We've got contractors who want to print house walls in concrete on site, outdoors, and they need a six-axis robot arm to carry the print head. It has to carry 130 kg at 3.2 m, measured from the turning axis to the wrist centre. The head's centre of mass can sit 300 mm in front of the flange and 100 mm off its axis. The nozzle tip is 500 mm from the flange, pointing down. We want walls 2 to 2.5 m out from the centre, from slab level up to 2.5 m high, all the way round. The three big joints should do at least 80°/s and the wrist joints 100°/s. The nozzle should repeat within 2 mm.

Heads bolt on through ISO 9409-1-160-11-M12. The control cabinet with the servo drives is someone else's job. It runs on three-phase 400 V, the arm should average about 2.7 kW, and two floor cables come across, for a size 24B rectangular power connector and a round M23 signal connector. The complete machine, with whatever it stands on, must stay under 2.1 t for the site crane, and its foot must fit a 1.4 m round slab. If the power fails the arm must stay put, and a person must be able to free one joint at a time. It must still know its position after six months switched off. If a big joint runs into its end at full speed, a replaceable part should take the hit.

Figure on 500 a year. We're an iron and aluminium foundry with a machine shop and a sheet metal corner. We can hob gears but not grind their flanks, and the lathe swings 300 mm at most.

The designer's answer:

**What the wall asks of the arm**

With the flange level, the wrist centre is 700 mm above the nozzle tip. It must therefore work from 0.7 to 3.2 m above the slab, out to 2.5 m. The head's centre is up to √(500² + 100²) = 510 mm from the wrist centre, so it loads the wrist with 130 × 9.81 × 0.51 = 650 N m.

I put the shoulder 320 mm forward of axis 1, with a 1,280 mm lower arm. The forearm is 1,592 mm long and lies 200 mm above the elbow. Reach is 320 + 1,280 + √(1,592² + 200²) = 3,204 mm.

**Where the shoulder stands**

The shoulder is 780 mm above the robot's mounting face. Bolted straight to the slab, it would need √(2,180² + 2,420²) = 3,257 mm to the top of the far wall, and the arm has 2,885. A 1 m pedestal cuts that to 2,602 mm, and the bottom of the wall needs 2,433.

The pedestal is a rolled S355 shell, 1,020 mm across with an 8 mm wall, on a 1,200 mm foot ring. Its diameter follows the eight M24 base bolts on an 800 mm circle. Four pads are welded on, then faced and bored in one set-up, so welding distortion doesn't reach the base.

**Holding the arm up**

Stretched out, the head alone loads the shoulder with 130 × 9.81 × 3.37 = 4.3 kN m. With the links I estimate 13.5 kN m, twice what the chosen drive gives continuously. A counterweight 0.7 m behind the shoulder would need 7,000 / (9.81 × 0.7) = 1,020 kg, which breaks the mass limit.

I use three nested springs in a swinging drum, pulling on a 225 mm crank. They total 97 N/mm. The pull is about 8 kN with the arm upright, where it makes no moment, and 32 kN at 85°. There its lever is 218 mm, so it gives 7.0 kN m and leaves the drive 6.5. The lathe limits the piston to 296 mm, so the 308 mm outer spring overhangs it by 6 mm a side; its wire centres, on 281 mm, still land on it.

**Torque, joint by joint**

Axes 1, 2, 3, 5 and 6 use bought cycloidal reducers with their own output bearings.

- Axis 1 carries no weight moment. With about 4,000 kg m² (estimate), its 9,000 N m peak reaches 110°/s in 0.9 s. Lasting torque is 4,900 N m.
- Axis 2 needs 6.5 kN m at full stretch. Motor and reducer give 33 × 235 × 0.85 = 6.6. With the lower arm 50° forward and the forearm level, the weight still makes (13.5 − 4.4) × sin 50° + 4.4 = 11.4, but the springs only 18.8 × 0.209 = 3.9. That leaves 7.5, which the motor lifts only in short moves. At rest it has 33 × 235 = 7.8, too close on estimated weights to show that it holds.
- Axis 3 needs 2.7 kN m for the head and about 1.7 for the links. It gives 4.9.
- Axis 4 needs about 670 N m with the wrist bent sideways. It gives 20 × 48 × 0.885 = 850.
- Axis 5 needs the same and gives 780.
- Axis 6 needs 130 × 9.81 × 0.1 = 128 N m and gives 340.

The forearm runs in taper roller bearings 420 mm apart. Head and links bend it with an estimated 3.9 kN m, which puts about 9 kN on the rear one. The tube's weakest section, 140 over 118 mm behind the front bearing, sees 27 MPa.

**Cables through the forearm, gears without grinding**

An in-line reducer with its input on the forearm's axis would block the cable path. Axis 4 therefore has two spur stages beside the tube, 17:102 and 17:136, and the bore stays open at 76 mm.

Quenching the 276 mm main wheel whole would distort it, and we can't grind that out. It is hobbed from tempered 42CrMo4, and only its teeth are induction hardened. The other gears we cut are case-hardened 16MnCr5. Backlash is 0.16 and 0.12 mm, or 3.9 arc minutes at the forearm: 0.8 mm at a nozzle 700 mm off the axis.

**A full turn, and hard ends**

A fixed pin and lug on axis 1 would take their own widths out of the turn: 78 mm at 340 mm radius, or 13°. My 38 mm pin swings 17° each way in a V-shaped pocket, so the frame stops at 181° either way. Peak torque loads the pin with 9,000 / 0.34 = 26.5 kN.

Axes 2 and 3 end on polyurethane blocks. With the head's centre 300 mm beyond the flange, axis 2 brings an estimated 4.4 kJ to its rear stop. The 70 mm block, at about 6.9 kN/mm, takes ½ × 6.9 × 36² = 4.5 kJ in 36 mm. The lower arm is bowed forward, and the drum's flange has a flat on that side, which gives the arm room to spare.

The folded elbow needs more. Its furthest corner sweeps 521 mm round axis 3. With a rear stop at −65° the drum's edge would lie only 467 mm from that axis, so with axis 3 between about −80° and −135° the elbow could hit the balancer before the block acts. I put the stop at −45°. With the block pressed in by 36 mm the arm leans back 52.5°, and the distance is 620 mm. The walls lose nothing, as they keep the lower arm at least 3° forward of upright.

**Castings for five hundred arms**

At this volume I choose sand castings for the links, with cored rooms, 1.5° or more of draft on most outer faces and 3 mm or more of stock on most machined faces. The base, frame, lower arm, elbow housing and forearm are ductile iron. The lower arm is about 300 × 170 mm with 10 mm walls. The wrist fork is A356, because iron would weigh 2.6 times as much at the far end of the arm. Its M12 screws get 28 mm of thread to suit. The motor, gear and wrist covers are A356 castings too. The hub and service covers and the connector housing are laser-cut sheet, bent where needed. The cable guide, hatch cover and button guard are moulded in ASA.

**Harness, brakes and memory**

The harness rises through a 110 mm sleeve in gearbox 1, runs inside the lower arm and loops over the elbow. Four leads go down the forearm, where they have over a metre to twist. Motor 6's short leads loop once round axis 5 and enter through a hollow trunnion.

Every motor has a spring-applied brake. Axis 2's holds 50 × 235 = 11.8 kN m against 7.5 at most. Six guarded buttons release them one at a time, on 24 V from the cabinet. A power cut takes that supply away, so each arm comes with a release box: a rechargeable 24 V battery of 5 Ah, with a fuse and its own key switch. With the cabinet locked off, its plug takes the floor cable's place on the power socket and feeds the buttons. All six brakes together draw 4 A, so it lasts 5 / 4 = 1.25 hours or more. A loaded joint drops when its brake is freed or its motor unbolted, so the arm must be slung first; a warning plate for this isn't in the model yet. A battery keeps the turn counters alive: 0.85 × 8,500 / 0.45 = 16,000 hours.

**Rain outside, oil inside**

Motor flanges have O-rings, and the motor, service and wrist covers have gaskets. The lower arm, whose hub covers have no gaskets, has drain holes. A wall in the fork keeps the wrist gears' oil out of motor 5's room.

**Assembly and service**

Gearbox 1 and the frame go on the base, and this unit goes on the pedestal. Gearbox 2, motors 1 and 2, the cradle and the lower arm follow. The upper arm and wrist are built on the bench and bolted on. The balancer is closed in a press and pinned after them, with the lower arm upright. Motors 1 to 4 unbolt from outside; 5 and 6 sit behind covers. Gearbox 1 drains through the pedestal's hand hole.

**Check against the brief**

- Reach: met, 3,204 mm.
- 130 kg: not shown yet. Axis 2 is the tight one, 6.5 of 6.6 kN m at 3.2 m on estimated link weights. At about 2.9 m, with the forearm level and the lower arm 50° forward, it needs 7.5, more than it gives continuously. The moments must be worked out from the model's masses, and axis 2 needs stronger springs or a larger drive if it is to carry this load for good. The reducers' output bearings under the overhung load are to be tested.
- Wall area, all round: met, with about 90% of full stretch at most and ±180°.
- Speed: met, 90°/s at the slowest big joint (80 asked) and 120°/s at the slowest wrist joint (100 asked). Motors 1 to 3 need up to 373 V at top speed, which is for short moves.
- Repeating within 2 mm: to be tested.
- Tool flange and floor connectors: met, eleven M12 on 160 mm, size 24B and M23.
- Average power of 2.7 kW: to be tested.
- Mass: met, estimated at 1,825 of 2,100 kg.
- Foot: met, 1.2 m on the 1.4 m slab.
- Holding: met, each brake holds at least 1.5 times its joint's load.
- Single release: met, on the cabinet's 24 V or, in a power cut, on the release box.
- Memory: met, 22 months by calculation against six.
- Running into the ends: partly missed. Whether the blocks take axes 2 and 3 is open: axis 2's has 4.5 kJ for an estimated 4.4, without the drive's push before it trips. Both energies must be worked out in full, and larger blocks fitted if they fall short. So must the 6.9 × 36 = 248 kN on the frame and gearbox 2; the frame needs inspection after such a crash. Axis 1's pin holds peak torque, but about 7 kJ at full speed will bend it, and whether it then still stops the arm is to be tested. Axis 1 needs a replaceable shock absorber that takes this energy and leaves the full turn; where it fits has to be worked out. Axis 2's rear block stops the arm before the elbow can reach the balancer, however axis 3 is folded.
- Outdoor sealing and the life of the twisting cables: to be tested.

Axis 1's shock absorber and the warning plate aren't in the model that follows yet. They hold up the release, and so do the open calculations for axis 2's drive and for the end blocks.

design.py (build123d, millimetres) builds the pieces and their assembly, and ends with product, the parts list, where each made piece names the folder of its shop programs. Its other words: bodies: what moves as one, the first standing still; joins: how the copies of a body hold; joints: a tree, each at 0 in the pose drawn; stops: copies that meet at the end of a range; loops: pins that close a linkage; couples: gears, screws, belts and cables; followers: pushed along until they touch; springs: their two ends; cables: drawn only; order: each copy with the way it comes from, and how far; show: about six seconds of the product at work; stands: false if it is held, hung or bolted down; mounted: what a wall, door or bench holds; pushed: stays until it is moved on; yearly: how many are made in a year; spec: the ratings, loads, sizes and flows of such a product; drives: what moves each axis; tools: tool points with their payload; unit: two parts of one bought reducer or screw; tolerances: datums, sizes and fits that matter, by piece. Part 1 of 5:

FILE: design.py
"""Six-axis printing robot, 130 kg at 3.2 m, on its pedestal. Links are drawn with x forward, y to the robot's left and z up."""
import functools
import math
from bisect import bisect
from itertools import accumulate
from typing import NamedTuple

from build123d import *


CUT = Mode.SUBTRACT
UP = (Align.CENTER, Align.CENTER, Align.MIN)
DOWN = (Align.CENTER, Align.CENTER, Align.MAX)
WAYS = {"+X": (1, 0, 0), "-X": (-1, 0, 0), "+Y": (0, 1, 0), "-Y": (0, -1, 0), "+Z": (0, 0, 1), "-Z": (0, 0, -1)}
PITCH = {3: 0.5, 4: 0.7, 5: 0.8, 6: 1, 8: 1.25, 10: 1.5, 12: 1.75, 16: 2, 20: 2.5, 24: 3}
CLEARANCE = {3: 3.4, 4: 4.5, 5: 5.5, 6: 6.6, 8: 9, 10: 11, 12: 13.5, 16: 17.5, 24: 28}
CAP_HEAD = {3: 5.5, 4: 7, 5: 8.5, 6: 10, 8: 13, 10: 16, 12: 18, 16: 24}
CLINCH_NUT = {4: (5.4, 7.9, 2), 6: (8.7, 11, 4)}  # shank, body, height
COUNTERBORE = {4: 8, 5: 10, 6: 11, 8: 15, 10: 18, 12: 20, 16: 26, 24: 50}


def on(way, x=0, y=0, z=0):
    """A place whose own z looks that way."""
    return Plane((x, y, z), x_dir=(0, 1, 0) if way[1] == "X" else (1, 0, 0), z_dir=WAYS[way]).location


def point(at, x=0, y=0, z=0):
    return [round(v, 4) for v in (at * Pos(x, y, z)).position]


def way(at, x, y, z):
    return [round(v, 7) for v in ((at * Pos(x, y, z)).position - at.position).normalized()]


def polar(r, angle):
    return r * math.cos(math.radians(angle)), r * math.sin(math.radians(angle))


def circle_of(d, count, start=0):
    return [polar(d / 2, start + 360 * k / count) for k in range(count)]


def corners_of(w, h, x=0, y=0):
    return [(x + i * w / 2, y + j * h / 2) for i, j in ((-1, -1), (1, -1), (1, 1), (-1, 1))]


def oblong(x0, x1, y0, y1, r):
    return [(x0, y0, r), (x1, y0, r), (x1, y1, r), (x0, y1, r)]


class Facing(NamedTuple):
    """A round machined face at `at`, from diameter `inner` out to d, cleared to `high` above it."""
    name: str
    at: Location
    d: float
    inner: float = 0
    high: float = 7
    sunk: float = 0  # how deep it lies beside a wall


class Flat(NamedTuple):
    """An oblong machined face or pocket floor at `at`, with corners r, cleared to `high` above it."""
    name: str
    at: Location
    w: float
    h: float
    r: float
    high: float = 7
    sunk: float = 0


class Seat(NamedTuple):
    """A bore below `at`, opened from the diameter `cored`, with a lead-in chamfer."""
    name: str
    at: Location
    d: float
    depth: float
    cored: float = 0
    lead: float = 0.8
    sunk: float = 0


class Rim(NamedTuple):
    """The broken edge of the face at `at`. edge: its corners or its diameter."""
    name: str
    at: Location
    edge: list | float
    size: float = 0.5
    past: float = 2  # how far the chamfer runs out beyond the edge


class Holes(NamedTuple):
    """Holes below `at`: "clear", "tap" or "ream"; spot is the diameter and height of a counterbore above them."""
    name: str
    at: Location
    points: list
    d: float
    depth: float
    kind: str = "clear"
    spot: tuple = ()
    sunk: float = 0
    tip: float = 140  # the angle of the drill's point

    @property
    def drill(self):
        return {"clear": self.d, "tap": round(self.d - PITCH.get(self.d, 0) + 0.01, 1), "ream": self.d - 0.15}[self.kind]

    @property
    def drilled(self):
        return self.depth + {"clear": 0, "tap": 2.5 * PITCH.get(self.d, 0), "ream": 1}[self.kind]


class Bolts(NamedTuple):
    """Cap screws whose heads bear at `at`, through a grip, into the piece below."""
    name: str
    at: Location
    points: list
    m: int
    length: float
    grip: float

    def moved(self, place):
        return self._replace(at=place * self.at)

    def clear(self, sunk=0):
        return Holes(self.name, self.at, self.points, CLEARANCE[self.m], self.grip + 1, "clear", (COUNTERBORE[self.m], sunk) if sunk else ())

    def tapped(self, spot=(), through=0, sunk=0):
        depth = through + 2.5 * PITCH[self.m] if through else self.length - self.grip + 2 * PITCH[self.m]
        return Holes(self.name, self.at * Pos(0, 0, -self.grip), self.points, self.m, depth, "tap", spot, sunk)

    def clinched(self):
        """The holes for self-clinching nuts in the sheet below."""
        return Holes(self.name, self.at * Pos(0, 0, -self.grip), self.points, CLINCH_NUT[self.m][0], SHEET + 2)

    def places(self):
        return [self.at * Pos(*p) for p in self.points]


class Dowels(NamedTuple):
    """ISO 2338 pins that stand half above and half below the joint face `at`."""
    at: Location
    points: list
    d: float = 8
    length: float = 20

    def moved(self, place):
        return self._replace(at=place * self.at)

    def below(self):
        return Holes("dowel", self.at, self.points, self.d, self.length / 2, "ream")

    def above(self):
        return Holes("dowel", self.at * Rot(180, 0, 0), [(x, -y) for x, y in self.points], self.d, self.length / 2 + 1, "ream")

    def slot(self):
        """A radial slot below the face, so that a single pin only clocks what a pilot centres."""
        (x, y), = self.points
        return Flat("dowel slot", self.places()[0] * Rot(0, 0, math.degrees(math.atan2(y, x))), self.d + 3, self.d + 0.02, self.d / 2 - 0.1, self.length / 2)

    def places(self):
        return [self.at * Pos(x, y, -self.length / 2) for x, y in self.points]


class Plug(NamedTuple):
    """An angled round plug: its thread, and how high above the socket and how far aside the cable leaves."""
    thread: float
    pitch: float
    rise: float
    tail: float


class Motor(NamedTuple):
    """A flanged AC servo motor: flange face at z = 0, shaft toward -z."""
    side: float
    corner: float
    circle: float
    m: int
    screw: float
    spigot: float
    flange: float
    length: float
    rotor: float
    shaft: float
    nose: float
    power: Plug
    cover: float = 0

    @property
    def bolts(self):
        return Bolts("motor screws", Pos(0, 0, self.flange), circle_of(self.circle, 4, 45), self.m, self.screw, self.flange)

    @property
    def cover_bolts(self):
        return Bolts("cover screws", Pos(0, 0, self.cover - 7), circle_of(self.side - 28, 4), 5, 50, self.cover - 7)

    @property
    def plugs(self):
        return self.power, RESOLVER_PLUG

    @property
    def sockets(self):
        across = (-18, self.power.thread / 2 + 9)
        if self.cover:
            return [on("-X", 4 - self.side / 2, y, self.length - 22) * Rot(0, 0, 90) for y in across]
        return [Pos(-20, y, self.length) for y in across]


class Reducer(NamedTuple):
    """A two-stage cycloidal reducer with its own output bearings: the case's flange seats on z = 0."""
    flange: float
    body: float
    thick: float
    back: float
    front: float
    carrier: float
    pilot: float
    case_bolts: Bolts
    output_bolts: Bolts
    dowel: Dowels
    ratio: float


class Gear(NamedTuple):
    module: float
    teeth: int
    z0: float
    z1: float
    thinned: float = 0.15  # each tooth's share of the backlash

    @property
    def r(self):
        return self.module * self.teeth / 2

    @property
    def tip(self):
        return self.r + self.module


class EndStop(NamedTuple):
    """A rib on the lower arm, from r0 to r1 off the axis at height z and out to y, whose two buffers (wide, long, high) meet lugs on the next link."""
    z: float
    angle: float  # from the arm's length toward its front
    r0: float
    r1: float
    y: float
    rib: float
    buffer: tuple
    lug_tip: float
    lug_end: float
    past: tuple = (1, 1)  # degrees beyond each end of the range at which a buffer meets its lug

    @property
    def hub(self):
        return Pos(0, 0, self.z) * Rot(0, self.angle, 0)

    def flank(self, y):
        return self.rib / 2 - (y - ARM_PARTING) * math.tan(math.radians(DRAFT))

    def buffers(self):
        y = self.y - 2 - self.buffer[0] / 2
        return [self.hub * Pos(s * self.flank(y), y, self.r1 - 8 - self.buffer[1] / 2) * Rot(0, 0, s * DRAFT) * on(side) for s, side in ((1, "+X"), (-1, "-X"))]

    def lug(self, angle, side, root):
        """The outline, on the parting, of the lug that stops the rib at that angle; it begins at the radius `root`."""
        face, tip = self.flank(0) + self.buffer[2], self.r1 - 2
        corners = [(root, face), (tip, face), (tip, face + self.lug_tip), (root, face + self.lug_tip + 0.3 * (tip - root))]
        return [(*point(Rot(0, 0, angle), u, side * v)[:2], 9) for u, v in corners]


# ---- Axes
PEDESTAL_H = 1000
SHOULDER_X, SHOULDER_Z = 320, 780
LOWER_ARM, ELBOW_RISE, FOREARM, WRIST_TO_FLANGE = 1280, 200, 1592, 200
POSE = {1: 8, 2: 62, 3: -15.5, 4: 0, 5: 43.5, 6: 0}
RANGE = {1: (-180, 180), 2: (-45, 85), 3: (-180, 70), 4: (-300, 300), 5: (-120, 120), 6: (-360, 360)}
STOCK, END_STOCK, DRAFT = 3, 5.8, 1.5
PRESS, SLIP, WIDE_SLIP, RING_FIT, BOND = 0.08, 0.06, 0.12, 0.03, 0.03  # on the diameter: bushes, pilots, pilots over 250, bearing rings, bonded seats

BASE = Pos(0, 0, PEDESTAL_H) * Rot(0, 0, 90)
FRAME = BASE * Rot(0, 0, POSE[1])
ARM = FRAME * Pos(SHOULDER_X, 0, SHOULDER_Z) * Rot(0, POSE[2], 0)
ELBOW = ARM * Pos(0, 0, LOWER_ARM) * Rot(0, POSE[3], 0) * Pos(0, 0, ELBOW_RISE)
WRIST = ELBOW * Pos(FOREARM, 0, 0)
TILT = WRIST * Rot(0, POSE[5], 0)

# ---- Motors, reducers and bearings
MAIN_PLUG, MOTOR_PLUG, RESOLVER_PLUG = Plug(40, 1.5, 31, 48), Plug(23, 1, 25, 38), Plug(17, 1, 25, 38)  # no power plug fits a resolver's socket
MAIN_MOTOR = Motor(side=180, corner=232, circle=200, m=12, screw=35, spigot=114, flange=18, length=228, rotor=104, shaft=35, nose=50, power=MAIN_PLUG, cover=47)
MOTOR_4 = Motor(side=156, corner=204, circle=175, m=10, screw=35, spigot=110, flange=17, length=218, rotor=88, shaft=28, nose=45, power=MOTOR_PLUG, cover=47)
MOTOR_5 = Motor(side=130, corner=164, circle=145, m=8, screw=30, spigot=110, flange=14, length=205, rotor=78, shaft=28, nose=45, power=MOTOR_PLUG)
MOTOR_6 = Motor(side=90, corner=116, circle=100, m=6, screw=20, spigot=70, flange=10, length=165, rotor=56, shaft=19, nose=30, power=MOTOR_PLUG)
REDUCER_2 = Reducer(flange=395, body=350, thick=35, back=62, front=98, carrier=300, pilot=180, ratio=235,
                    case_bolts=Bolts("gearbox screws", Pos(0, 0, 35), circle_of(374, 24, 7.5), 12, 55, 35),
                    output_bolts=Bolts("hub screws", Pos(0, 0, 133), circle_of(240, 18, 10), 16, 60, 35), dowel=Dowels(Pos(0, 0, 98), [(120, 0)]))
REDUCER_3 = Reducer(flange=325, body=280, thick=35, back=50, front=87, carrier=244, pilot=140, ratio=219,
                    case_bolts=Bolts("gearbox screws", Pos(0, 0, 35), circle_of(304, 18, 10), 12, 55, 35),
                    output_bolts=Bolts("hub screws", Pos(0, 0, 122), circle_of(200, 12, 15), 16, 60, 35), dowel=Dowels(Pos(0, 0, 87), [(100, 0)]))
REDUCER_5 = Reducer(flange=189, body=156, thick=16, back=32, front=42, carrier=130, pilot=60, ratio=41,
                    case_bolts=Bolts("gearbox screws", Pos(0, 0, 16), circle_of(174, 12, 15), 8, 30, 16),
                    output_bolts=Bolts("hub screws", Pos(0, 0, 31), circle_of(100, 8, 22.5), 10, 80, 63), dowel=Dowels(on("-Z", z=-32), [(0, 50)]))
REDUCER_6 = Reducer(flange=160, body=126, thick=24, back=25, front=62, carrier=104, pilot=50, ratio=81,
                    case_bolts=Bolts("gearbox screws", Pos(0, 0, 24), circle_of(144, 8, 22.5), 8, 40, 24),
                    output_bolts=Bolts("disc screws", Pos(0, 0, 73), circle_of(78, 10, 18), 8, 25, 11), dowel=Dowels(Pos(0, 0, 62), [(39, 0)]))
TUBE_FRONT_BEARING, TUBE_REAR_BEARING = (150, 210, 38), (130, 180, 32)  # bore, outside, width
GEAR_BEARING, PINION_BEARING, TILT_BEARING, EYE_BEARING = (25, 52, 15), (17, 40, 12), (70, 110, 20), (40, 80, 28)
FRONT_SEAL, REAR_SEAL = (170, 210, 15), (100, 125, 12)
MOTOR_O_RING, WRIST_O_RING, CARRIER_O_RING = (120, 3), (76, 3), (116, 2.5)
COVER_RIB_W, COVER_RIB_LEVELS = 20, [(-19, 3), (-16, 0.3), (-9, 0), (-5, -4)]  # two crossed ribs in each motor cover feed its screw bosses from the riser
MOTOR_WALL = 32  # under motors 2 and 3; 5 of it lie between their screw holes and the oil
KEY, LAYSHAFT_KEY, TUBE_KEY = (8, 7, 16), (8, 7, 28), (20, 12, 56)  # DIN 6885: wide, high, long

EDGE_BREAK = 0.3  # cut plate and sheet that is too large for the tumbler has its edges brushed
GASKET_T, GASKET_FITTED = 2, 1.6
ON_GASKET = Pos(0, 0, GASKET_FITTED)
LIMITER_HOLE, ON_LIMITER = 8.6, Pos(0, 0, 1)  # sleeves take the screws' force in plastic and rubber pieces

# ---- Pedestal
PEDESTAL_D, PEDESTAL_WALL, PLATE_T, PAD_T, PAD_BLANK = 1020, 8, 20, 50, 55
SHELL_H = PEDESTAL_H - PAD_T - 2 * PLATE_T
HAND_HOLE_D, HAND_HOLE_Z, HAND_HOLE_ANGLE = 185, 668, 182
TOP_PLATE_D, TOP_PLATE_BORE = 1012, 560
FOOT_RING_D, FOOT_RING_BORE, ANCHOR_D, ANCHORS = 1200, 940, 33, circle_of(1120, 12, 15)
PAD_CORNERS = [(335, -215, 10), (440, -215, 30), (505, 0, 500), (440, 215, 30), (335, 215, 10)]
FOOT_ANGLES, FOOT_BOLT_R, FOOT_BOLT_SPREAD = (45, 135, 225, 315), 400, 7.5
FOOT_BOLTS = [polar(FOOT_BOLT_R, a + s * FOOT_BOLT_SPREAD) for a in FOOT_ANGLES for s in (-1, 1)]
PAD_HOLES = [polar(FOOT_BOLT_R, s * FOOT_BOLT_SPREAD) for s in (-1, 1)]
SLEEVE_D, SLEEVE_L, SLEEVE_SPOTS = 36, 24, FOOT_BOLTS[::4]

# ---- Base
BASE_L, BASE_W, FOOT_T, BASE_H, BASE_R = 800, 740, 40, 160, 292
BASE_GUSSET = [(100, 20), (330, 20), (322, 62, 20), (150, 134, 20), (104, 134)]
BASE_PLATE = oblong(-BASE_L / 2 - 5, BASE_L / 2, -BASE_W / 2, BASE_W / 2, 40)
BASE_DRUM = [(0, 5), (BASE_R + 6, 5), (BASE_R, BASE_H - 2), (BASE_R - 2 - STOCK, BASE_H + STOCK), (0, BASE_H + STOCK)]
BASE_ROOM = [(0, -10), (282, -10), (277, 118, 12), (214, 122, 5), (212, 175), (0, 175)]
TUNNEL_W, TUNNEL_H = 200, 112
# The stop pin swings in a V pocket, so that axis 1 keeps a full turn. The 27 kN of the peak torque bend it with 410 MPa
STOP_R, STOP_Z, STOP_TOP, STOP_FLOOR, STOP_SWING = 340, 100, 200, 72, 17
STOP_PIN_D, STOP_PIN_L, STOP_SLEEVE_D, STOP_SLEEVE_Z, STOP_SLEEVE_L, STOP_PIVOT = 38, 192, 56, 24, 70, (20, 90)
STOP_PIN = [(0, -22), (STOP_PIN_D / 2 - 5, -22), (STOP_PIN_D / 2, -17), (STOP_PIN_D / 2, STOP_PIN_L - 3), (STOP_PIN_D / 2 - 3, STOP_PIN_L), (0, STOP_PIN_L)]
STOP_PIN_HOLE = Holes("pivot", on("+X", STOP_PIN_D / 2), [(0, 0)], STOP_PIVOT[0] + 0.5, STOP_PIN_D + 4)
STOP_FACE = on("+X", STOP_R + 47, 0, STOP_Z)  # milled round the pivot and under its keeper
STOP_PIVOT_AT = STOP_FACE * Pos(0, 0, -0.3)
END_WASHER = (8.4, 32, 3)
STOP_KEEPER = STOP_FACE * Pos(20, 0)  # a washer over the pivot's end
STOP_KEEPER_BOLT = Bolts("keeper screw", Pos(0, 0, END_WASHER[2]), [(0, 0)], 8, 16, END_WASHER[2])
STOP_PIN_AT = BASE * Pos(STOP_R, 0, STOP_Z) * Rot(STOP_SWING, 0, 0)
HARNESS_Z, LANE_R = 66, 24
LANES = {1: (15, 45), 2: (15, 0), 3: (15, 180), 4: (9, 225), 5: (9, 135), 6: (9, 90), "brakes": (10, 270), "bus": (8, 315)}  # each cable's diameter, and its place round the harness
BASE_CLAMP, BASE_CLAMP_BORE = on("-Z", -340, 0, TUNNEL_H) * Rot(0, 0, 90), 64
BASE_CLAMP_BOLTS = Bolts("clamp screws", Pos(0, 0, 6), [(-46, 0), (46, 0)], 6, 16, 6)
BASE_TOOLING = Holes("tooling", Pos(0, 0, 139), corners_of(240, 650) + corners_of(80, 650), 9, 16)
BASE_EYE = Holes("lifting eye", Pos(0, 0, FOOT_T), [polar(465, 137)], 20, FOOT_T + 7, "tap", (50, 4))

# ---- Connector housing
BOX_L, BOX_W, BOX_Z0, BOX_Z1, SHEET, BEND_R = 300, 600, 10, 238, 3, 3
BOX_FRONT = -BASE_L / 2
BOX_REAR = BOX_FRONT - BOX_L
PANEL, PANEL_WINDOW, PANEL_Z = 182, 146, 125
FOAM_T, FOAM_FITTED, RIM_W, RIM_T = 3, 2, 20, 8  # closed-cell gaskets under the lid and the panels, and the tapped rim that the lid is screwed to
PANELS = [on("-X", BOX_REAR - FOAM_FITTED, y, PANEL_Z) for y in (190, 0, -190)]
PANEL_BOLTS = Bolts("panel screws", Pos(0, 0, SHEET), corners_of(164, 164), 6, 16, SHEET + FOAM_FITTED)
BOX_BOLTS = Bolts("housing screws", on("-X", BOX_FRONT - SHEET, 0, 90), corners_of(2 * 135, 50), 10, 25, SHEET)
BOX_INLET_D, INLET_SEAL_D, INLET_SEAL_T = 76, 98, 5
BOX_INLET = on("-X", BOX_FRONT - SHEET, 0, HARNESS_Z)
BOX_WEEP = Holes("weep hole", Pos(BOX_REAR + 40, 0, BOX_Z0 + SHEET), [(0, 0)], 4, SHEET + 1)
BOX_TOP, LID_EAVES = Pos(BOX_FRONT - BOX_L / 2, 0, BOX_Z1), 18
RIM_L, RIM_B = BOX_L - 2 * SHEET, BOX_W - 2 * SHEET
LID_BOLTS = Bolts("lid screws", Pos(0, 0, FOAM_FITTED + SHEET), [(i * (RIM_L - RIM_W) / 2, j * (RIM_B - RIM_W) / 4) for i in (-1, 0, 1) for j in range(-2, 3) if i or abs(j) == 2], 6, 16, FOAM_FITTED + SHEET)
RATING_PLATE, RATING_PLATE_AT = (124, 126, 1), on("+Y", BOX_FRONT - 172, BOX_W / 2, 119)
EARTH_BOLT = Bolts("earth screw", on("-X", BOX_FRONT - SHEET - 1, -135, 90), [(0, 0)], 8, 16, SHEET + 1)  # on bare metal
EARTH_BARREL, EARTH_WASHER = on("-X", -24, 0, 2.5), (8.4, 15, 0.8)
EARTH_STUD = Holes("earth stud", Pos(0, 0, SHEET), [(-45, 50)], 6, SHEET + 2)
PANEL_LUG = on("-Z", *EARTH_STUD.points[0], -1) * Rot(0, 0, -90)
POWER_INLET, SIGNAL_INLET = Pos(32, 0, SHEET), Pos(-30, -50, SHEET)
POWER_CUTOUT, SIGNAL_CUTOUT = (35, 108), 22  # rectangular connector size 24B; M23 circular connector
POWER_BOLTS = Bolts("socket screws", Pos(0, 0, 5), corners_of(32, 130), 4, 10, 5)
SIGNAL_BOLTS = Bolts("socket screws", Pos(0, 0, 5), corners_of(28, 28), 4, 10, 5)

# ---- Axis 1
FRAME_Z, CARRIER_1_D, CARRIER_1_Z, CASE_1_PILOT, RATIO_1 = 300, 424, 138, 440, 185
CASE_1 = [(212.1, BASE_H - 14), (219, BASE_H - 14), (219.94, BASE_H - 13), (219.94, BASE_H), (285, BASE_H), (285, 204), (246, 214), (240, 222), (240, 264), (245, 266), (245, 288), (212.1, 288)]
CASE_1_BOLTS = Bolts("gearbox screws", Pos(0, 0, BASE_H + 15), circle_of(526, 18, 10), 16, 40, 15)
CARRIER_1_BOLTS = Bolts("frame screws", on("-Z", z=CARRIER_1_Z + 7), circle_of(320, 16, -123.75)[1:-1], 16, 180, FRAME_Z - CARRIER_1_Z - 7)
CARRIER_1_DOWEL = Dowels(Pos(0, 0, FRAME_Z), [(190, 0)])
CABLE_WAY_D, DECK_Z = 124, 414
PINION_1_SPOT, DECK_RIB_Z = polar(182, 135), 341
MOTOR_1_AT = Pos(*PINION_1_SPOT, 430) * Rot(0, 0, -90)
# A needle bearing just above the teeth carries the input gear with 3.2 kN, 5.9 at peak torque, and leaves the motor's shaft 39 and 71 N m of bending.
# Its seat is bored in one set-up with the motor's spigot, and true to it within 0.02
NEEDLE_BEARING, NEEDLE_BEARING_Z = (35, 45, 20), 305
OIL_WAY_1, OIL_WAY_1_D = [polar(194, 152)], 14  # from the deck's room down into the gearbox

# ---- Frame
FRAME_R, FRAME_LEFT, SHOULDER_RIM = 262, 205, 90
SHOULDER = on("-Y", SHOULDER_X, 0, SHOULDER_Z)
MOTOR_2_AT = on("+Y", SHOULDER_X, 175, SHOULDER_Z)
FRAME_DISC = [(0, 280), (FRAME_R, 280), (FRAME_R, DECK_Z + 2, 20), (0, DECK_Z + 2)]
FRAME_UPRIGHT = [(66, 352, 30), (225, 335, 60), (428, 425, 45), (452, 720, 60), (400, 800, 40), (128, 800, 40)]
SHOULDER_DRUM = [(0, 93), (243, 93), (247, 0), (243, -108, 40), (188, -212, 16), (0, -212)]
SHOULDER_DISH = [(0, -178), (142, -178, 10), (162, -220), (0, -220)]
SHOULDER_ROOM = [(0, 115), (204, 115), (203, 66, 3), (233, 58, 8), (233, 3, 8), (171, 3), (170, -32, 4), (233, -34, 10), (231, -104, 30), (188, -186, 8), (170, -186, 6), (146, -143, 6), (27, -143, 4), (25, -200), (0, -200)]
DECK_ROOM = [(0, 270), (57, 270), (58, 316, 4), (130, 316, 6), (140, DECK_RIB_Z, 6), (180, DECK_RIB_Z, 6), (194, 318, 6), (249, 318, 10), (249, 400, 10), (64, 401, 4), (63.5, 446), (0, 446)]
BOARD_ROOM = [(82, 366, 20), (222, 350, 45), (415, 435, 32), (431, 660, 20), (122, 660, 20)]
BRACKET_ROOM = [(-135, 318, 8), (-254, 318, 20), (-321, 370, 6), (-264, 370, 6), (-250, 383, 6), (-135, 383, 8)]
FRAME_BRACKET = [(-120, 300, 14), (-255, 300, 30), (-375, 392, 14), (-375, 421, 14), (-120, 421, 14)]
STOP_LUG = [(-300, 252, 8), (-352, 252, 8), (-366, 400, 8), (-245, 400, 8), (-252, 306, 8)]
SERVICE = on("+Y", 255, FRAME_LEFT + 3, 532)
SERVICE_COVER, SERVICE_OPENING = (126, 216), (92, 182)
GASKET_SEAT = SERVICE * Pos(0, 0, -GASKET_FITTED)
SERVICE_BOLTS = Bolts("service cover screws", Pos(0, 0, SHEET), corners_of(108, 180) + [(-54, 0), (54, 0)], 6, 12, SHEET)
GUARD_BOLTS = Bolts("guard screws", Pos(0, 0, 2 * SHEET + 1), [(0, -99.5), (0, 99.5)], 6, 16, 2 * SHEET + 1)
SERVICE_HOLES = SERVICE_BOLTS._replace(points=SERVICE_BOLTS.points + GUARD_BOLTS.points)
FRAME_PLUGS = [on("+Y", 120, 222, 356), on("+Y", 201, 200, 664), on("+Y", 439, 200, 896)]  # filler of gearbox 1, flushing port of gearbox 2
DRAIN_1, DRAIN_2, DRAIN_2_L = on("-Z", 0, 190, CARRIER_1_Z), on("+Y", 348, FRAME_LEFT - 3, 556), 120  # at the lowest points of gearboxes 1 and 2
SHOULDER_PAD = [(222, 985, 8), (232, 1042, 12), (336, 1042, 12), (346, 985, 8)]
FRAME_TOOLING = Holes("tooling", Pos(0, 0, DECK_Z + 8), [polar(236, a) for a in (*range(70, 95, 8), *range(222, 279, 8))], 9, DECK_Z - FRAME_Z + 20)
FRAME_HOLES = Holes("equipment holes", Pos(93, 178, 525) * Rot(0, 8, 0) * on("-X"), [(0, v) for v in (-62, -31, 0, 62)], 6, 10, "tap")
CABLE_WALL_AT, CABLE_WALL_T = Pos(95.5, 55, 521.3) * Rot(0, 8, 0) * on("+X"), 5
CABLE_WALL = [(-95, -68.7, 24), (-55, -69.8), (95, -65.8, 24), (95, 65.8, 24), (-55, 69.8), (-95, 68.7, 24)]  # slit to each hole on fitting, and closed round the cables with sealant
CABLE_WALL_HOLES = [(12, [(79, -47), (68, -14.5)]), (14, [(-3.5, -47.5), (-38, -53.5)]), (27, [(-50.5, -23.5)])]
DECK_CLAMP = Pos(90, -206, DECK_Z - 7) * Rot(0, 0, 25)

# ---- Boards
BOARD, BOARD_HOLES = (80, 170, 1.6), corners_of(68, 156) + [(-34, 0), (34, 0)]
BUTTONS = [(0, 26 * (k - 2.5)) for k in range(6)]
SHORT_POST, SHORT_POST_D, LONG_POST = 9, 5.4, 25
KEYPAD, PLUNGER_TIP = (42, 168, 9), -6.2  # 0.7 clear of the switches
GUARD, FINGER_HOLE = (54, SERVICE_COVER[1], 17), 19  # the buttons lie 8 below its top
BATTERY, BATTERY_Y = (56, 54, 29), 5  # two C cells (IEC R14, 26.2 x 50) side by side
RESOLVER_SOCKETS, BUS_SOCKET, BATTERY_SOCKET = [(x, y) for x in (-22, 0, 22) for y in (-43, -28)], (-22, -58), (20, 42)
BRAKE_SOCKET, BRAKE_NOTCH = (0, 77.5), (30, 15)

# ---- Balancer
PIVOT_X, BALANCER_Y, PIVOT_Z, CRANK = -350, -170, 702, 225
CRANK_ANGLE = math.degrees(math.atan2(PIVOT_Z - SHOULDER_Z, PIVOT_X - SHOULDER_X))
EYE_X, EYE_Z = polar(CRANK, CRANK_ANGLE)
EYE_REACH = Vector(SHOULDER_X - PIVOT_X, SHOULDER_Z - PIVOT_Z) + Vector(*polar(CRANK, CRANK_ANGLE - POSE[2]))
CRADLE_AT = Pos(PIVOT_X, BALANCER_Y, PIVOT_Z)
DRUM = FRAME * CRADLE_AT * Rot(0, math.degrees(math.atan2(EYE_REACH.X, EYE_REACH.Y)), 0)
CRADLE_HALF, CRADLE_DROP, CRADLE_BEND, CRADLE_EAR, CRADLE_FOOT = 230, 262, 140, 64, 292
CRADLE_ROWS = [(0, -25, 19, -52, 60, 5, 0), (90, -27, 19.3, -51, 68, 5, 0), (234, -29, 19.5, -42, 93, 5, 0), (404, -29, 29, -36, 95, 5, 0)]  # no wider than the jaws open
CRADLE_BOLTS = Bolts("cradle screws", Pos(33, 0, 36 - CRADLE_FOOT), corners_of(70, 96), 16, 60, 36)
CRADLE_DOWELS = Dowels(Pos(33, 0, -CRADLE_FOOT), [(0, -48), (0, 48)])
EAR_FACE, TRUNNION_FACE = 244, 200
EARS = [on("+Y", y=EAR_FACE), on("-Y", y=-EAR_FACE)]
PIVOT_BOLTS = Bolts("pivot screws", Pos(0, 0, 4), circle_of(64, 3, 90), 6, 16, 4)
PIVOT_SHAFT = [(0, -63), (19, -63), (19.97, -62), (19.97, -43.7), (24, -43.7), (24.98, -42.7), (24.98, 0), (40, 0), (40, 10), (39, 11), (0, 11)]
PIVOT_BUSH = (40, 50, 20)
DRUM_R, DRUM_BORE, DRUM_REAR, DRUM_WALL_Z, DRUM_NOSE = 185, 348, -225, 292, 328
DRUM_SKIN = [(0, DRUM_REAR - 9), (212, DRUM_REAR - 9), (212, DRUM_REAR + 26, 6), (DRUM_R, DRUM_REAR + 32, 10), (DRUM_R, DRUM_WALL_Z + 12, 36), (56, DRUM_WALL_Z + 18, 8), (54, DRUM_NOSE + 9), (0, DRUM_NOSE + 9)]
SPRING_SEATS, SPRING_PILOTS, SPRING_STEP = {"Outer": 12, "Middle": 22, "Inner": 32}, (126, 96, 70), 10  # each spring is centred at both ends: by a step of the piston and a rib of the drum
SPRING_RIBS = [p for r in SPRING_PILOTS for p in ((r - 0.5, DRUM_WALL_Z), (r - 1.5, DRUM_WALL_Z - SPRING_STEP), (r - 6, DRUM_WALL_Z - SPRING_STEP), (r - 6.5, DRUM_WALL_Z))]
DRUM_ROOM = [(0, DRUM_REAR - 110), (171, DRUM_REAR - 70), (171, DRUM_REAR + 15), (174, DRUM_REAR + 30), (174, DRUM_WALL_Z, 21), *SPRING_RIBS, (31, DRUM_WALL_Z), (31, DRUM_NOSE + 32), (0, DRUM_NOSE + 40)]
DRUM_LUG, DRUM_LUG_T = [(-176, 12, 3), (-218, 30, 24), (-218, 76, 24), (-176, 94, 3)], 20
DRUM_EYE = Holes("lifting eye", on("+Y", -198, DRUM_LUG_T / 2, 53), [(0, 0)], 18, DRUM_LUG_T + 4)
DRUM_DRAIN = Holes("rain drain", on("+X", DRUM_R + 4, 0, DRUM_REAR + 40), [(0, 0)], 6, 19)
DRUM_TOOLING = Holes("tooling", Pos(0, 0, DRUM_NOSE), circle_of(88, 8), 6.6, DRUM_NOSE - DRUM_WALL_Z + 2)  # closed by the guide ring
DRUM_LID_T, DRUM_CAP_D = 22, 230
DRUM_LID_AT = on("-Z", z=DRUM_REAR)
DRUM_FLAT, DRUM_FLAT_ANGLE = 188, 150  # flange and lid are cast with a flat on the lower arm's side; it takes one screw's place
DRUM_BOLTS = Bolts("lid screws", Pos(0, 0, 10), circle_of(394, 12, DRUM_FLAT_ANGLE)[1:], 10, 25, 10)
DRUM_CAP_BOLTS = Bolts("cap screws", Pos(0, 0, DRUM_LID_T + SHEET), circle_of(180, 4, 45), 8, 16, SHEET)
GUIDE_BAR = [(0, -21), (6.7, -21), (8, -19.7), (8, -4), (6.6, -4), (6.6, 0), (17.96, 0), (17.96, 397), (15, 400), (0, 400)]
ROD_WIPER, GUIDE_FLANGE = (60, 70, 7), 12
GUIDE_RING = [(35.6, -GUIDE_FLANGE), (50, -GUIDE_FLANGE), (50, 0), (35 + PRESS / 2, 0), (35 + PRESS / 2, 35), (34, 36), (30.8, 36), (30 + PRESS / 2, 35.2),
              (30 + PRESS / 2, ROD_WIPER[2] - GUIDE_FLANGE), (35, ROD_WIPER[2] - GUIDE_FLANGE), (35, 0.6 - GUIDE_FLANGE)]
PISTON_R = 148  # the lathe swings no more
PISTON = [(22, 0), (PISTON_R - 1, 0), (PISTON_R, 1), (PISTON_R, SPRING_SEATS["Outer"]), *[p for r, z in zip(SPRING_PILOTS, SPRING_SEATS.values()) for p in ((r, z), (r, z + SPRING_STEP - 1), (r - 1, z + SPRING_STEP))],
          (45, SPRING_SEATS["Inner"] + SPRING_STEP), (45, 59), (44, 60), (28, 60), (28, 26), (22, 26)]
PISTON_SET_SCREW = Holes("set screw", on("-X", -45, 0, 48), [(0, 0)], 8, 20, "tap")
PISTON_BUSH = (36, 44, 25)
ROD_D, ROD_BORE, ROD_L, EYE_NECK, EYE_R, EYE_W = 60, 40, 560, 75, 56, 36
ROD_EYE_AT = DRUM * Pos(0, 0, EYE_REACH.length)
ROD_Z = EYE_REACH.length - EYE_NECK - ROD_L
PISTON_Z = ROD_Z - 32
EYE_SET_SCREW = Holes("set screw", on("-X", -ROD_D / 2, 0, ROD_L - 18), [(0, 0)], 8, 11, "tap")
ROD_VENT = Holes("vent", on("+X", ROD_D / 2, 0, 45), [(0, 0)], 4, 12)
# Together 97 N/mm: 8 kN with the arm upright, 32 kN and 7 kN m at 85 degrees, where the wires see 590 to 680 MPa.
# With the full payload 6.1 kN m are left to the drive there, and 6.5 if its centre lies 300 beyond the flange. The most is then 7.5, with the lower arm at 50 degrees
# and the forearm level: more than the 6.6 it gives for good, but at rest the motor holds 7.8 without overheating.
# They are shot peened, with ground ends and 8 or more between each and the next; the middle one is wound left-handed.
SPRINGS = {name: dict(wire=wire, outer=outer, active_coils=coils, free_length=free, fitted_length=round(DRUM_WALL_Z - PISTON_Z - SPRING_SEATS[name], 2))
           for name, wire, outer, coils, free in (("Outer", 27, 308, 5.75, 590), ("Middle", 22, 238, 7.25, 570), ("Inner", 17, 176, 9.5, 555))}
EYE_PIN_AT = on("+Y", EYE_X, -312, EYE_Z)
EAR_INSIDE = -206
EYE_GRIP = BALANCER_Y + EYE_BEARING[2] / 2 - EYE_PIN_AT.position.Y
EYE_PIN_HEAD, EYE_PIN_FLATS = 16, 50  # it is tightened by this hexagon, while an open spanner holds the nut
EYE_PIN = [(0, -EYE_PIN_HEAD), (25, -EYE_PIN_HEAD), (28, 2 - EYE_PIN_HEAD), (28, 0), (19.99, 0), (19.99, EYE_GRIP - 2), (19, EYE_GRIP - 1), (10, EYE_GRIP - 1), (10, 160), (12, 160), (12, 184.5), (10.5, 186), (0, 186)]

# ---- Lower arm
ARM_PARTING, ARM_WALL, ARM_COVER_Y = -290, 10, -350
ARM_ROWS = [(z, x0, x1, y0, -220, 6, ARM_PARTING) for z, x0, x1, y0 in [
    (20, -148, 150, -334), (200, -124, 204, -366), (350, -80, 234, -388), (550, -90, 208, -390), (790, -112, 172, -386), (1040, -144, 154, -370), (1160, -160, 148, -350), (1270, -154, 152, -336)]]
BEAD_W, BEAD_H = 16, 14  # the rib along the arm's back
BEAD_ROWS = [(z, x0 - BEAD_H, x0 + BEAD_H + 4, mid - BEAD_W / 2, mid + BEAD_W / 2, 2.5, mid) for z, x0, *_, mid in ARM_ROWS]
ARM_AXES = Plane((0, 0, 0), x_dir=(0, 0, 1), z_dir=(0, 1, 0))
ELBOW_SEAT_Y = -116
LOWER_HUB, UPPER_HUB = on("-Y"), on("-Y", 0, ELBOW_SEAT_Y, LOWER_ARM)
LOWER_HUB_SKIN = [(0, 95), (160, 95), (167, 290), (164, 353), (0, 353)]
LOWER_HUB_RELIEF = [(125, 60), (254, 60), (251, 105, 6), (134, 105)]  # room for gearbox 2 and the shoulder drum
UPPER_HUB_SKIN = [(0, 84), (120, 84), (123, 101, 4), (174, 102, 10), (177, 174), (174, 237, 18), (0, 237)]
LOWER_HUB_ROOM = [(0, 70), (85, 70), (86, 135), (149, 135, 6), (155, 290), (154, 324, 4), (148, 332, 3), (149, 400), (0, 400)]
UPPER_HUB_ROOM = [(0, 60), (65, 60), (66, 124), (122, 124, 4), (132, 113, 4), (163, 113, 8), (165, 222, 6), (145, 222, 3), (146, 284), (0, 284)]
ARM_TOOLING = [Holes("tooling", at * on("-Z", z=100), circle_of(d, 4, 45), 9, depth) for at, d, depth in ((LOWER_HUB, 282, 40), (UPPER_HUB, 276, 18))]
ARM_EAR = [(EYE_X - 100, EYE_Z - 85, 75), (-40, -120, 20), (-40, 300, 20), (EYE_X - 75, EYE_Z + 85, 75)]
ARM_PORTS, ARM_PORT_D = [on("+Y", 5, -222, z) for z in (640, 845)], 66
ARM_HOLES = Holes("equipment holes", ARM_PORTS[1] * Pos(0, 0, 2.5), corners_of(60, 160), 8, ARM_WALL + 4, "tap")
HUB_COVER_D, HUB_COVER_BORE, GROMMET_BORE = 324, 110, 38
HUB_COVERS = [on("-Y", 0, ARM_COVER_Y, z) * Rot(0, 0, turn) for z, turn in ((0, 0), (LOWER_ARM, 180))]
HUB_COVER_BOLTS = Bolts("cover screws", Pos(0, 0, SHEET), circle_of(310, 6), 6, 12, SHEET)
ARM_CLAMP, ARM_CLAMP_FOOT = on("-Z", 0, 95), 10  # each hub cover holds the harness, which lies taut between the two
ARM_CLAMP_BOLTS = Bolts("clamp screws", on("-Z", z=-SHEET), [(-36, 0), (36, 0)], 6, 12, SHEET)
ARM_DRAINS = [Holes("rain drain", Pos(x, ARM_PARTING + 16, z) * Rot(0, lean, 0), [(0, 0)], 8, 26) for x, z, lean in ((0, -172, 180), (*polar(172, -30), 120), (174, 84, 105), (-150, -121, 180))]

# ---- End stops of axes 2 and 3
# At full speed and load the axes bring 3.4 and 0.86 kJ, and their weight adds 0.7 and 0.35 over the stroke. Pressed to half their height, with 240 and 120 kN,
# the buffers take 4.2 and 1.5 kJ and still stand 18 and 7 above their screws. Peak torque and weight together press them with 14 and 21 MPa.
# Axis 2's rear end lies at -45 degrees, so that the elbow stays clear of the balancer through the buffer's whole stroke, however axis 3 is folded:
# its furthest corner sweeps 521 round axis 3, and the drum's edge is then 620 from that axis.
BUFFER_FLOOR, BUFFER_WELL, BUFFER_CORNER = 10, 14, 5
BUFFER_BOLTS = Bolts("buffer screws", Pos(0, 0, BUFFER_FLOOR + 1), [(0, -20), (0, 20)], 6, 20, BUFFER_FLOOR + 1)
# Ribs and lugs stay as cast, and pass the drums and the balancer's rod by 6 or more.
# Both ribs lean toward the arm's front: that keeps the frame's rear lug off the balancer
STOPS = {2: EndStop(z=0, angle=15, r0=138, r1=344, y=-66, rib=76, buffer=(64, 80, 70), lug_tip=46, lug_end=-132, past=(0.5, 1)),
         3: EndStop(z=LOWER_ARM, angle=150, r0=203, r1=288, y=-174, rib=52, buffer=(40, 70, 48), lug_tip=34, lug_end=-212)}

# ---- Elbow housing and axis 4
ELBOW_SEAT = on("-Y", 0, ELBOW_SEAT_Y, -ELBOW_RISE)
ELBOW_RIM = 79
MOTOR_3_Y = ELBOW_SEAT_Y + 56 + MOTOR_WALL
MOTOR_3_AT = on("+Y", 0, MOTOR_3_Y, -ELBOW_RISE) * Rot(0, 0, 180)
ELBOW_DRUM = [(0, 82), (198, 82), (202, -22, 30), (150, ELBOW_SEAT_Y - MOTOR_3_Y - STOCK, 14), (0, ELBOW_SEAT_Y - MOTOR_3_Y - STOCK)]
ELBOW_ROOM = [(0, 104), (169, 104), (168, 56, 3), (187, 50, 6), (187, 3, 8), (137, 3), (136, -56, 4), (27, -57, 4), (26, -100), (0, -100)]
NOSE_X, GEAR_FACE_X, GEAR_FLOOR_X, BEARING_X = 270, -290, -199, -202
BARREL = [(0, -190), (118, -190), (116, -150, 30), (103, -120, 40), (103, 100, 60), (127, 180, 40), (127, NOSE_X + 9), (0, NOSE_X + 9)]
BARREL_ROOM = [(0, -210), (84, -210), (84, -156), (93, -140), (93, 104), (110, 180, 10), (109, 200, 5), (99, 205), (99, 320), (0, 345)]
GEAR_CASE = [(-168, -160, 110), (0, -184, 200), (170, -150, 150), (332, -66, 55), (332, 172, 55), (0, 186, 200), (-168, 160, 110)]
GEAR_CASE_LEVELS = [(GEAR_FACE_X - 14, 0), (-196, 0), (-176, 8), (-161, 26), (-154, 37)]
GEAR_RIM = 23
GEAR_ROOM_LEVELS = [(GEAR_FACE_X - 30, GEAR_RIM), (-266, GEAR_RIM + 0.5), (-258, 11), (-198, 11.5), (-182, 19), (-173, 34)]
GEAR_COVER_AT, GEAR_COVER_H = Pos(GEAR_FACE_X, 0, 0), 45
GEAR_COVER_BOLTS = Bolts("gear cover screws", on("-X", -24), [(y, -z) for y, z in [(-156, 0), (-124, -137), (0, -169), (160, -137), (300, -69), (320, 50), (305, 148), (150, 168), (0, 173), (-124, 138)]], 8, 40, 24)
GEAR_COVER_DOWELS = Dowels(on("-X"), [(80, 156), (230, -164)])
# These are hobbed to size, the seats are ground true to the hardened teeth, and the main wheel is never quenched whole:
# it is cut from tempered steel, and only its teeth are hardened, by induction. Growth, run-out and centres take 0.14 of the first stage's 0.16 of backlash at worst,
# and 0.11 of the last stage's 0.12; the forearm has 3.9 minutes of play
PINION_4, WHEEL_4A, PINION_4B, WHEEL_4B = Gear(1.5, 17, 26, 52, 0.08), Gear(1.5, 102, 0, 22, 0.08), Gear(2, 17, 36, 85, 0.06), Gear(2, 136, 38, 83, 0.06)
MOTOR_4_Y, MOTOR_4_Z = 232, 48
MOTOR_4_AT = on("+X", -132, MOTOR_4_Y, MOTOR_4_Z) * Rot(0, 0, 90)
FIRST_STAGE, SECOND_STAGE, MOTOR_4_R = PINION_4.r + WHEEL_4A.r, PINION_4B.r + WHEEL_4B.r, math.hypot(MOTOR_4_Y, MOTOR_4_Z)
LAY_ANGLE = math.degrees(math.atan2(MOTOR_4_Z, MOTOR_4_Y) + math.acos((SECOND_STAGE ** 2 + MOTOR_4_R ** 2 - FIRST_STAGE ** 2) / (2 * SECOND_STAGE * MOTOR_4_R)))
LAY_Y, LAY_Z = polar(SECOND_STAGE, LAY_ANGLE)
SHANK = [(0, -30), (8.3, -30), (9 - BOND / 2, -28.5), (9 - BOND / 2, 0)]
CROSS_PIN, CROSS_PIN_Z = (5, 28), -12
JOURNAL_Z = MOTOR_4_AT.position.X - MOTOR_4.nose - GEAR_FACE_X  # the pinion's far end runs in the gear cover
PINION_4_BLANK = [*SHANK, (10.8, 0), (10.8, PINION_4.z0), (PINION_4.tip, PINION_4.z0), (PINION_4.tip, PINION_4.z1), (10.8, PINION_4.z1), (10.8, JOURNAL_Z),
                  (8.503, JOURNAL_Z), (8.503, JOURNAL_Z + 11), (7.8, JOURNAL_Z + 12), (0, JOURNAL_Z + 12)]
WHEEL_4A_BLANK = [(14, 0), (WHEEL_4A.tip, 0), (WHEEL_4A.tip, 22), (25, 22), (25, 30), (14.8, 30), (14, 29.2)]
LAYSHAFT_BLANK = [(0, -15), (11.8, -15), (12.507, -14), (12.507, 0), (13.5, 0), (14.015, 1), (14.015, 36), (PINION_4B.tip, 36), (PINION_4B.tip, 85), (14, 85), (14, 88), (12.507, 88), (12.507, 102), (11.8, 103), (0, 103)]
SHIM, SHRINK_FIT = (130.5, 144, 1), 0.06  # the shrink fit alone carries 3.8 kN m; the key only backs it up
WHEEL_4B_BLANK = [(60, SHIM[2] + 1), (61, SHIM[2]), (72, SHIM[2]), (72, 38), (WHEEL_4B.tip, 38), (WHEEL_4B.tip, 83), (60, 83)]
LOCKNUT = (110, 145, 19)  # KM22
ELBOW_PLUGS = [on("+Y", x, MOTOR_3_Y, z - ELBOW_RISE) for x, z in ((0, -118), (-118, 0))]  # drain and filler of gearbox 3
EQUIPMENT_HOLES = [Holes("equipment holes", at, [(0, 0)], 8, 12, "tap") for at in (on("+Y", -215, 332, 57), on("-Z", -276, 115, -162), on("-Z", -276, 24, -180), Pos(-276, -99, -167) * Rot(160, 0, 0))]
GEAR_COVER_PLUGS = [on("-X", 1 - GEAR_COVER_H, y, z) for y, z in ((250, 115), (200, -75))]
GUIDE_AT = on("-X", GEAR_FACE_X - GEAR_COVER_H) * Rot(0, 0, 42)
GUIDE_H, GUIDE_WALL, GUIDE_MOUTH = 104, 3, 48
GUIDE_SKIN = [(0, 0), (134, 0), (133.9, 3), (118, 3, GUIDE_WALL / 2), (116, 38, 10), (100, 42, 6), (95, GUIDE_H, 22), (0, GUIDE_H)]

GUIDE_ROOM = [(0, -2), (121, -2), (121, -1), (115.2, -1, 5.5), (113.1, 35.6, 7), (97.2, 39.6, 9), (92.2, GUIDE_H - GUIDE_WALL, 19), (0, GUIDE_H - GUIDE_WALL)]
GUIDE_BOLTS = Bolts("guide screws", Pos(0, 0, GUIDE_WALL), circle_of(252, 4, 45), 6, 12, GUIDE_WALL)
GUIDE_EYE = [(46, -8), (54, -8), (54.9, -6), (54.9, 0), (70, 0), (70, 5), (67, 8), (49, 8), (46, 5)]
ELBOW_CLAMPS = [Pos(222, 0, 129), on("-Z", -240, 225, -147) * Rot(0, 0, 90)]
CLAMP_BORE, CLAMP_RISE = 35, 23
CLAMP_BOLTS = Bolts("clamp screws", Pos(0, 0, 6), [(-36, 0), (36, 0)], 6, 16, 6)

# ---- Forearm
TUBE_END, EXTENDER_L, TUBE_R, COLLAR_R, COLLAR_T, COLLAR_PILOT = 620, 450, 94, 122, 22, 150
TUBE_SEATS = [(49, -342), (50, -340), (50, -308), (53.5, -308), (55, -306.5), (55, -278), (59, -278), (60 + SHRINK_FIT / 2, -277), (60 + SHRINK_FIT / 2, BEARING_X - SHIM[2]), (64.5, BEARING_X - SHIM[2]),
              (65.015, BEARING_X), (65.015, -165), (70, -160), (70, 205), (75.015, 214), (75.015, 253), (84, 253), (85, 255), (85, 274), (104, 274)]
TUBE_BODY = [(104, 284, 4), (TUBE_R, 296, 12), (TUBE_R, TUBE_END - COLLAR_T), (COLLAR_R, TUBE_END - COLLAR_T), (COLLAR_R, TUBE_END)]
TUBE_BORE = [(COLLAR_PILOT / 2 + 1, TUBE_END), (COLLAR_PILOT / 2, TUBE_END - 1), (COLLAR_PILOT / 2, TUBE_END - 8), (66, TUBE_END - 8)]
TUBE_ROOM = [(66, 596, 6), (84, 575, 12), (84, 310, 12), (59, 270, 12), (59, -140, 20), (38, -200, 20), (38, -342)]
EXTENDER_BODY = [(COLLAR_R, 0), (COLLAR_R, 30, 6), (TUBE_R, 38, 12), (TUBE_R, EXTENDER_L - COLLAR_T), (COLLAR_R, EXTENDER_L - COLLAR_T), (COLLAR_R, EXTENDER_L)]
EXTENDER_ROOM = [(62, EXTENDER_L - 24, 6), (85, EXTENDER_L - 48, 12), (85, 48, 12), (62, 24, 6)]
COLLAR_BOLTS = Bolts("collar screws", on("-Z", z=-COLLAR_T), circle_of(216, 12, 15), 12, 40, COLLAR_T)
WRIST_BOLTS = COLLAR_BOLTS._replace(length=50)  # 2.3 diameters of thread in the aluminium of the fork
COLLAR_DOWEL = Dowels(Pos(), [(0, 108)])
HATCH, HATCH_SIZE, HATCH_SLOT = on("+X", 97, 0, 410), (74, 170, 10), (44, 110)
HATCH_BOLTS = Bolts("hatch screws", Pos(0, 0, 3), [(0, -73), (0, 73)], 6, 12, 3)
TUBE_KEY_Z = -243

# ---- Wrist
WRIST_BACK = TUBE_END + EXTENDER_L - FOREARM
WRIST_ROWS = [(x, -w, w, -h, h, n, 0) for x, w, h, n in [(WRIST_BACK + 12, 116, 114, 2), (-480, 146, 117, 2.6), (-440, 196, 120, 4), (-385, 222, 121, 6), (-40, 222, 121, 6), (121, 222, 121, 6)]]
CHEEK_IN, CHEEK_OUT, CHEEK_SEAT, FORK_ROOT = 92, 160, 120, -212
WRIST_COVER_R, WRIST_COVER_BACK, WRIST_COVER_H, WRIST_POCKET_R = 116, -440, 44, 98
WRIST_COVERS = [on("+Y", y=CHEEK_OUT), on("-Y", y=-CHEEK_OUT)]
WRIST_COVER_BOLTS = Bolts("cover screws", Pos(0, 0, 10), [(107.5, 0), *[(x, s * 107.5) for x in (-20, -170, -320) for s in (-1, 1)], (WRIST_COVER_BACK + 8.5, 0)], 6, 20, 10)
GASKET_STOP = (6.4, 10)  # steel rings in the gaskets' screw holes, on which the covers are drawn tight
PINION_5, IDLER_5, WHEEL_5 = Gear(2, 44, 7, 25), Gear(2, 92, 0, 18), Gear(2, 92, 0, 18)
IDLER_X = -WHEEL_5.r - IDLER_5.r
MOTOR_5_X = IDLER_X - IDLER_5.r - PINION_5.r
GEARS_5_Y = -166
OIL_WALL = 20  # between the gears' oil and the motor's dry room; every tapped hole round the oil is blind
REDUCER_5_AT, MOTOR_PLATE_AT, IDLER_AT = on("-Y", y=-CHEEK_SEAT), on("-Y", MOTOR_5_X, -CHEEK_SEAT), on("-Y", IDLER_X, -CHEEK_OUT)
MOTOR_5_ON_PLATE = on("-Z", z=-6) * Rot(0, 0, 180)
MOTOR_PLATE = [(55, -5), (56, -6), (83, -6), (83.97, -5), (83.97, 0), (96, 0), (96, 19), (95, 20), (55, 20)]
MOTOR_PLATE_BOLTS = Bolts("plate screws", Pos(0, 0, 20), circle_of(180, 6), 6, 30, 20)
PINION_5_BLANK = [*SHANK, (14, 0), (14, PINION_5.z0), (PINION_5.tip, PINION_5.z0), (PINION_5.tip, PINION_5.z1), (0, PINION_5.z1)]
IDLER_5_BLANK = [(23, 0), (IDLER_5.tip, 0), (IDLER_5.tip, 18), (26.6, 18), (25.99, 17.4), (25.99, 3), (23, 3)]
WHEEL_5_BLANK = [(12.5, 0.6), (13.1, 0), (WHEEL_5.tip, 0), (WHEEL_5.tip, 18), (12.5, 18)]
IDLER_AXLE = [(4.5, -14), (9.3, -14), (9.99, -13), (9.99, 0), (16, 0), (16, 9), (12.503, 9), (12.503, 22.8), (11.8, 23.8), (4.5, 23.8)]
IDLER_BOLT = Bolts("axle screw", Pos(0, 0, 27), [(0, 0)], 8, 55, 42)
WHEEL_BOLT = Bolts("wheel screw", Pos(0, 0, 67), [(0, 0)], 8, 25, 3.5)
TILT_HUB = CHEEK_SEAT - REDUCER_5.back
TRUNNION_AT = on("+Y", y=TILT_HUB - 5)
TRUNNION = [(19, 2), (21, 0), (34.2, 0), (34.97, 1), (34.97, 15), (35.01, 16), (35.01, 37), (40, 37), (40, 44), (39, 45), (21, 45), (19, 43)]
TRUNNION_BOLTS = Bolts("trunnion screws", Pos(0, 0, 45), circle_of(55, 6), 6, 55, 45)
WRIST_SEAL_HOLES = {(5, 0): (12, -10), (5, 1): (12, 10), (6, 0): (-8, 10), (6, 1): (-8, -10)}  # by motor and plug; slit to each hole on fitting and bonded shut
WRIST_PLUGS = [on("-Z", -250, -140, -116), on("+Z", -250, -140, 116)]  # drain and filler of the gears of axis 5
WRIST_HOLES = Holes("equipment holes", on("-Z", 0, 146, -119), [(x, 0) for x in (-400, -185, 0)], 6, 9, "tap")
# Motor 6's leads are short ones with slim ends, which pass beside the motor and through the trunnion. They meet the harness under the left cover
COUPLER, TWIN_CLAMP, TWIN_CLAMP_AT = (19, 80), (30, 67, 36), on("+Y", -160, 126, -50)
COUPLERS = [on("+X", -COUPLER[1] / 2, y, TWIN_CLAMP[2] / 2) for y in (-18, 18)]
TWIN_CLAMP_BOLT = Bolts("clamp screw", Pos(0, 0, TWIN_CLAMP[2]), [(0, 0)], 8, 55, TWIN_CLAMP[2])
DAMPER_D, DAMPER_H = 34, 16  # each end stop of axis 5 is the head of an M16 screw in a rubber ring
DAMPER_5_BOLTS = Bolts("damper screws", on("+X", FORK_ROOT - 4), [(0, -72), (0, 72)], 16, 20, 0)
TILT_BACK, TILT_FACE = -78, 110
TILT_SKIN = [(0, TILT_BACK - 9), (76, TILT_BACK - 9), (76, 70, 30), (82, 86, 10), (82, TILT_FACE + 9), (0, TILT_FACE + 9)]
TILT_BOSS = [(0, 50), (45, 50), (42, 80, 4), (0, 83)]
TILT_ROOM = [(0, -135), (62, -120), (62, 70), (60, 80), (60, 150), (0, 165)]
REDUCER_6_AT, HOOD_AT = on("+X", TILT_FACE), on("-X", TILT_BACK)
MOTOR_6_ON_REDUCER = on("-Z", z=-REDUCER_6.back)
HOOD_SKIN = [(0, -STOCK), (76.5, -STOCK), (76, 11, 3), (66, 12, 3), (63, 78, 34), (0, 82)]
HOOD_ROOM = [(0, -10), (61.5, -10), (58, 73, 29), (0, 77)]
HOOD_BOLTS = Bolts("hood screws", Pos(0, 0, 9), circle_of(140, 4, 45), 4, 16, 9)
DISC_T = WRIST_TO_FLANGE - TILT_FACE - REDUCER_6.front
TOOL_DISC = [(0, 5), (25, 5), (25, 0.8), (25.8, 0), (98, 0), (100, 2), (100, DISC_T - 1), (99, DISC_T), (50.8, DISC_T), (50, DISC_T - 0.8), (50, DISC_T - 8), (0, DISC_T - 8)]
TOOL_HOLES = circle_of(160, 12)  # ISO 9409-1-160-11-M12


# ---- Calibration seats, a pair across each joint
def radial(at, r, angle, z):
    """A place on a round face about the z of `at`, looking outward."""
    return at * Rot(0, 0, angle) * on("+X", r, 0, z)


BASE_SEAT, SKIRT_SEAT = radial(Pos(), BASE_R + 1.1, -35, BASE_H - 25), radial(Pos(), FRAME_R, -35, FRAME_Z + 8)
SHOULDER_SEAT, ARM_SEATS = radial(SHOULDER, 243.7, 30, SHOULDER_RIM - 12), [radial(LOWER_HUB, 161, 30, 120), radial(UPPER_HUB, 174.7, 180, 114)]
ELBOW_SEATS, TUBE_SEAT = [radial(ELBOW_SEAT, 199, 180, ELBOW_RIM - 12), radial(on("+X"), 127, 180, NOSE_X - 12)], radial(Pos(), TUBE_R + 1, 180, NOSE_X + 30)
FORK_SEAT, TILT_SEAT, DISC_SEAT = on("+Z", 0, 150, 118.5), radial(on("+X"), 82, 90, TILT_FACE - 12), radial(Pos(), 100, 90, 9)


# ---- Shapes that many pieces share
def outline(corners, inset=0, z=0, bevel=False):
    """A closed wire through corners (x, y, radius), drawn in by inset."""
    points = [Vector(c[0], c[1], z) for c in corners]
    hand = math.copysign(1, sum(a.cross(b).Z for a, b in zip(points, points[1:] + points[:1])))
    bends = []
    for k, corner in enumerate(corners):
        a, b = (points[k] - points[k - 1]).normalized(), (points[(k + 1) % len(points)] - points[k]).normalized()
        turn = math.atan2(a.cross(b).Z, a.dot(b))
        p = points[k] + Vector(0, 0, hand).cross(a + b) * (inset / (1 + a.dot(b)))
        r = max(corner[2] - inset * hand * math.copysign(1, turn), 1) if len(corner) > 2 else 0
        leg = r * math.tan(abs(turn) / 2)
        bends.append((p - a * leg, p + (b - a).normalized() * (r / math.cos(turn / 2) - r), p + b * leg) if r else (p,))
    edges = []
    for bend, following in zip(bends, bends[1:] + bends[:1]):
        edges += [Edge.make_line(bend[0], bend[2]) if bevel else Edge.make_three_point_arc(*bend)] if len(bend) > 1 else []
        edges.append(Edge.make_line(bend[-1], following[0]))
    return Wire(edges)


def turned(profile, at=Pos()):
    """A profile of (radius, z, fillet) revolved about z."""
    return Solid.revolve(Face(outline(profile)).moved(Plane.XZ.location), 360, Axis.Z).moved(at)


def cored(profile, at=Pos()):
    """As turned, for rooms that sand cores form: the corners are broken by bevels."""
    return Solid.revolve(Face(outline(profile, bevel=True)).moved(Plane.XZ.location), 360, Axis.Z).moved(at)


def ring(bore, d, z0, z1):
    return [(bore / 2, z0), (d / 2, z0), (d / 2, z1), (bore / 2, z1)]


def bush_profile(bore, d, length):
    """The bore is turned wide by as much as it closes when the bush is pressed in."""
    r, bore = (d + PRESS) / 2, bore + PRESS
    return [(bore / 2, 0), (r - 0.6, 0), (r, 1.2), (r, length), (bore / 2 + 0.6, length), (bore / 2, length - 0.6)]


def tiered(corners, levels, at=Pos()):
    """An outline lofted through levels of (z, inset)."""
    return Solid.make_loft([outline(corners, inset, z) for z, inset in levels], ruled=True).moved(at)
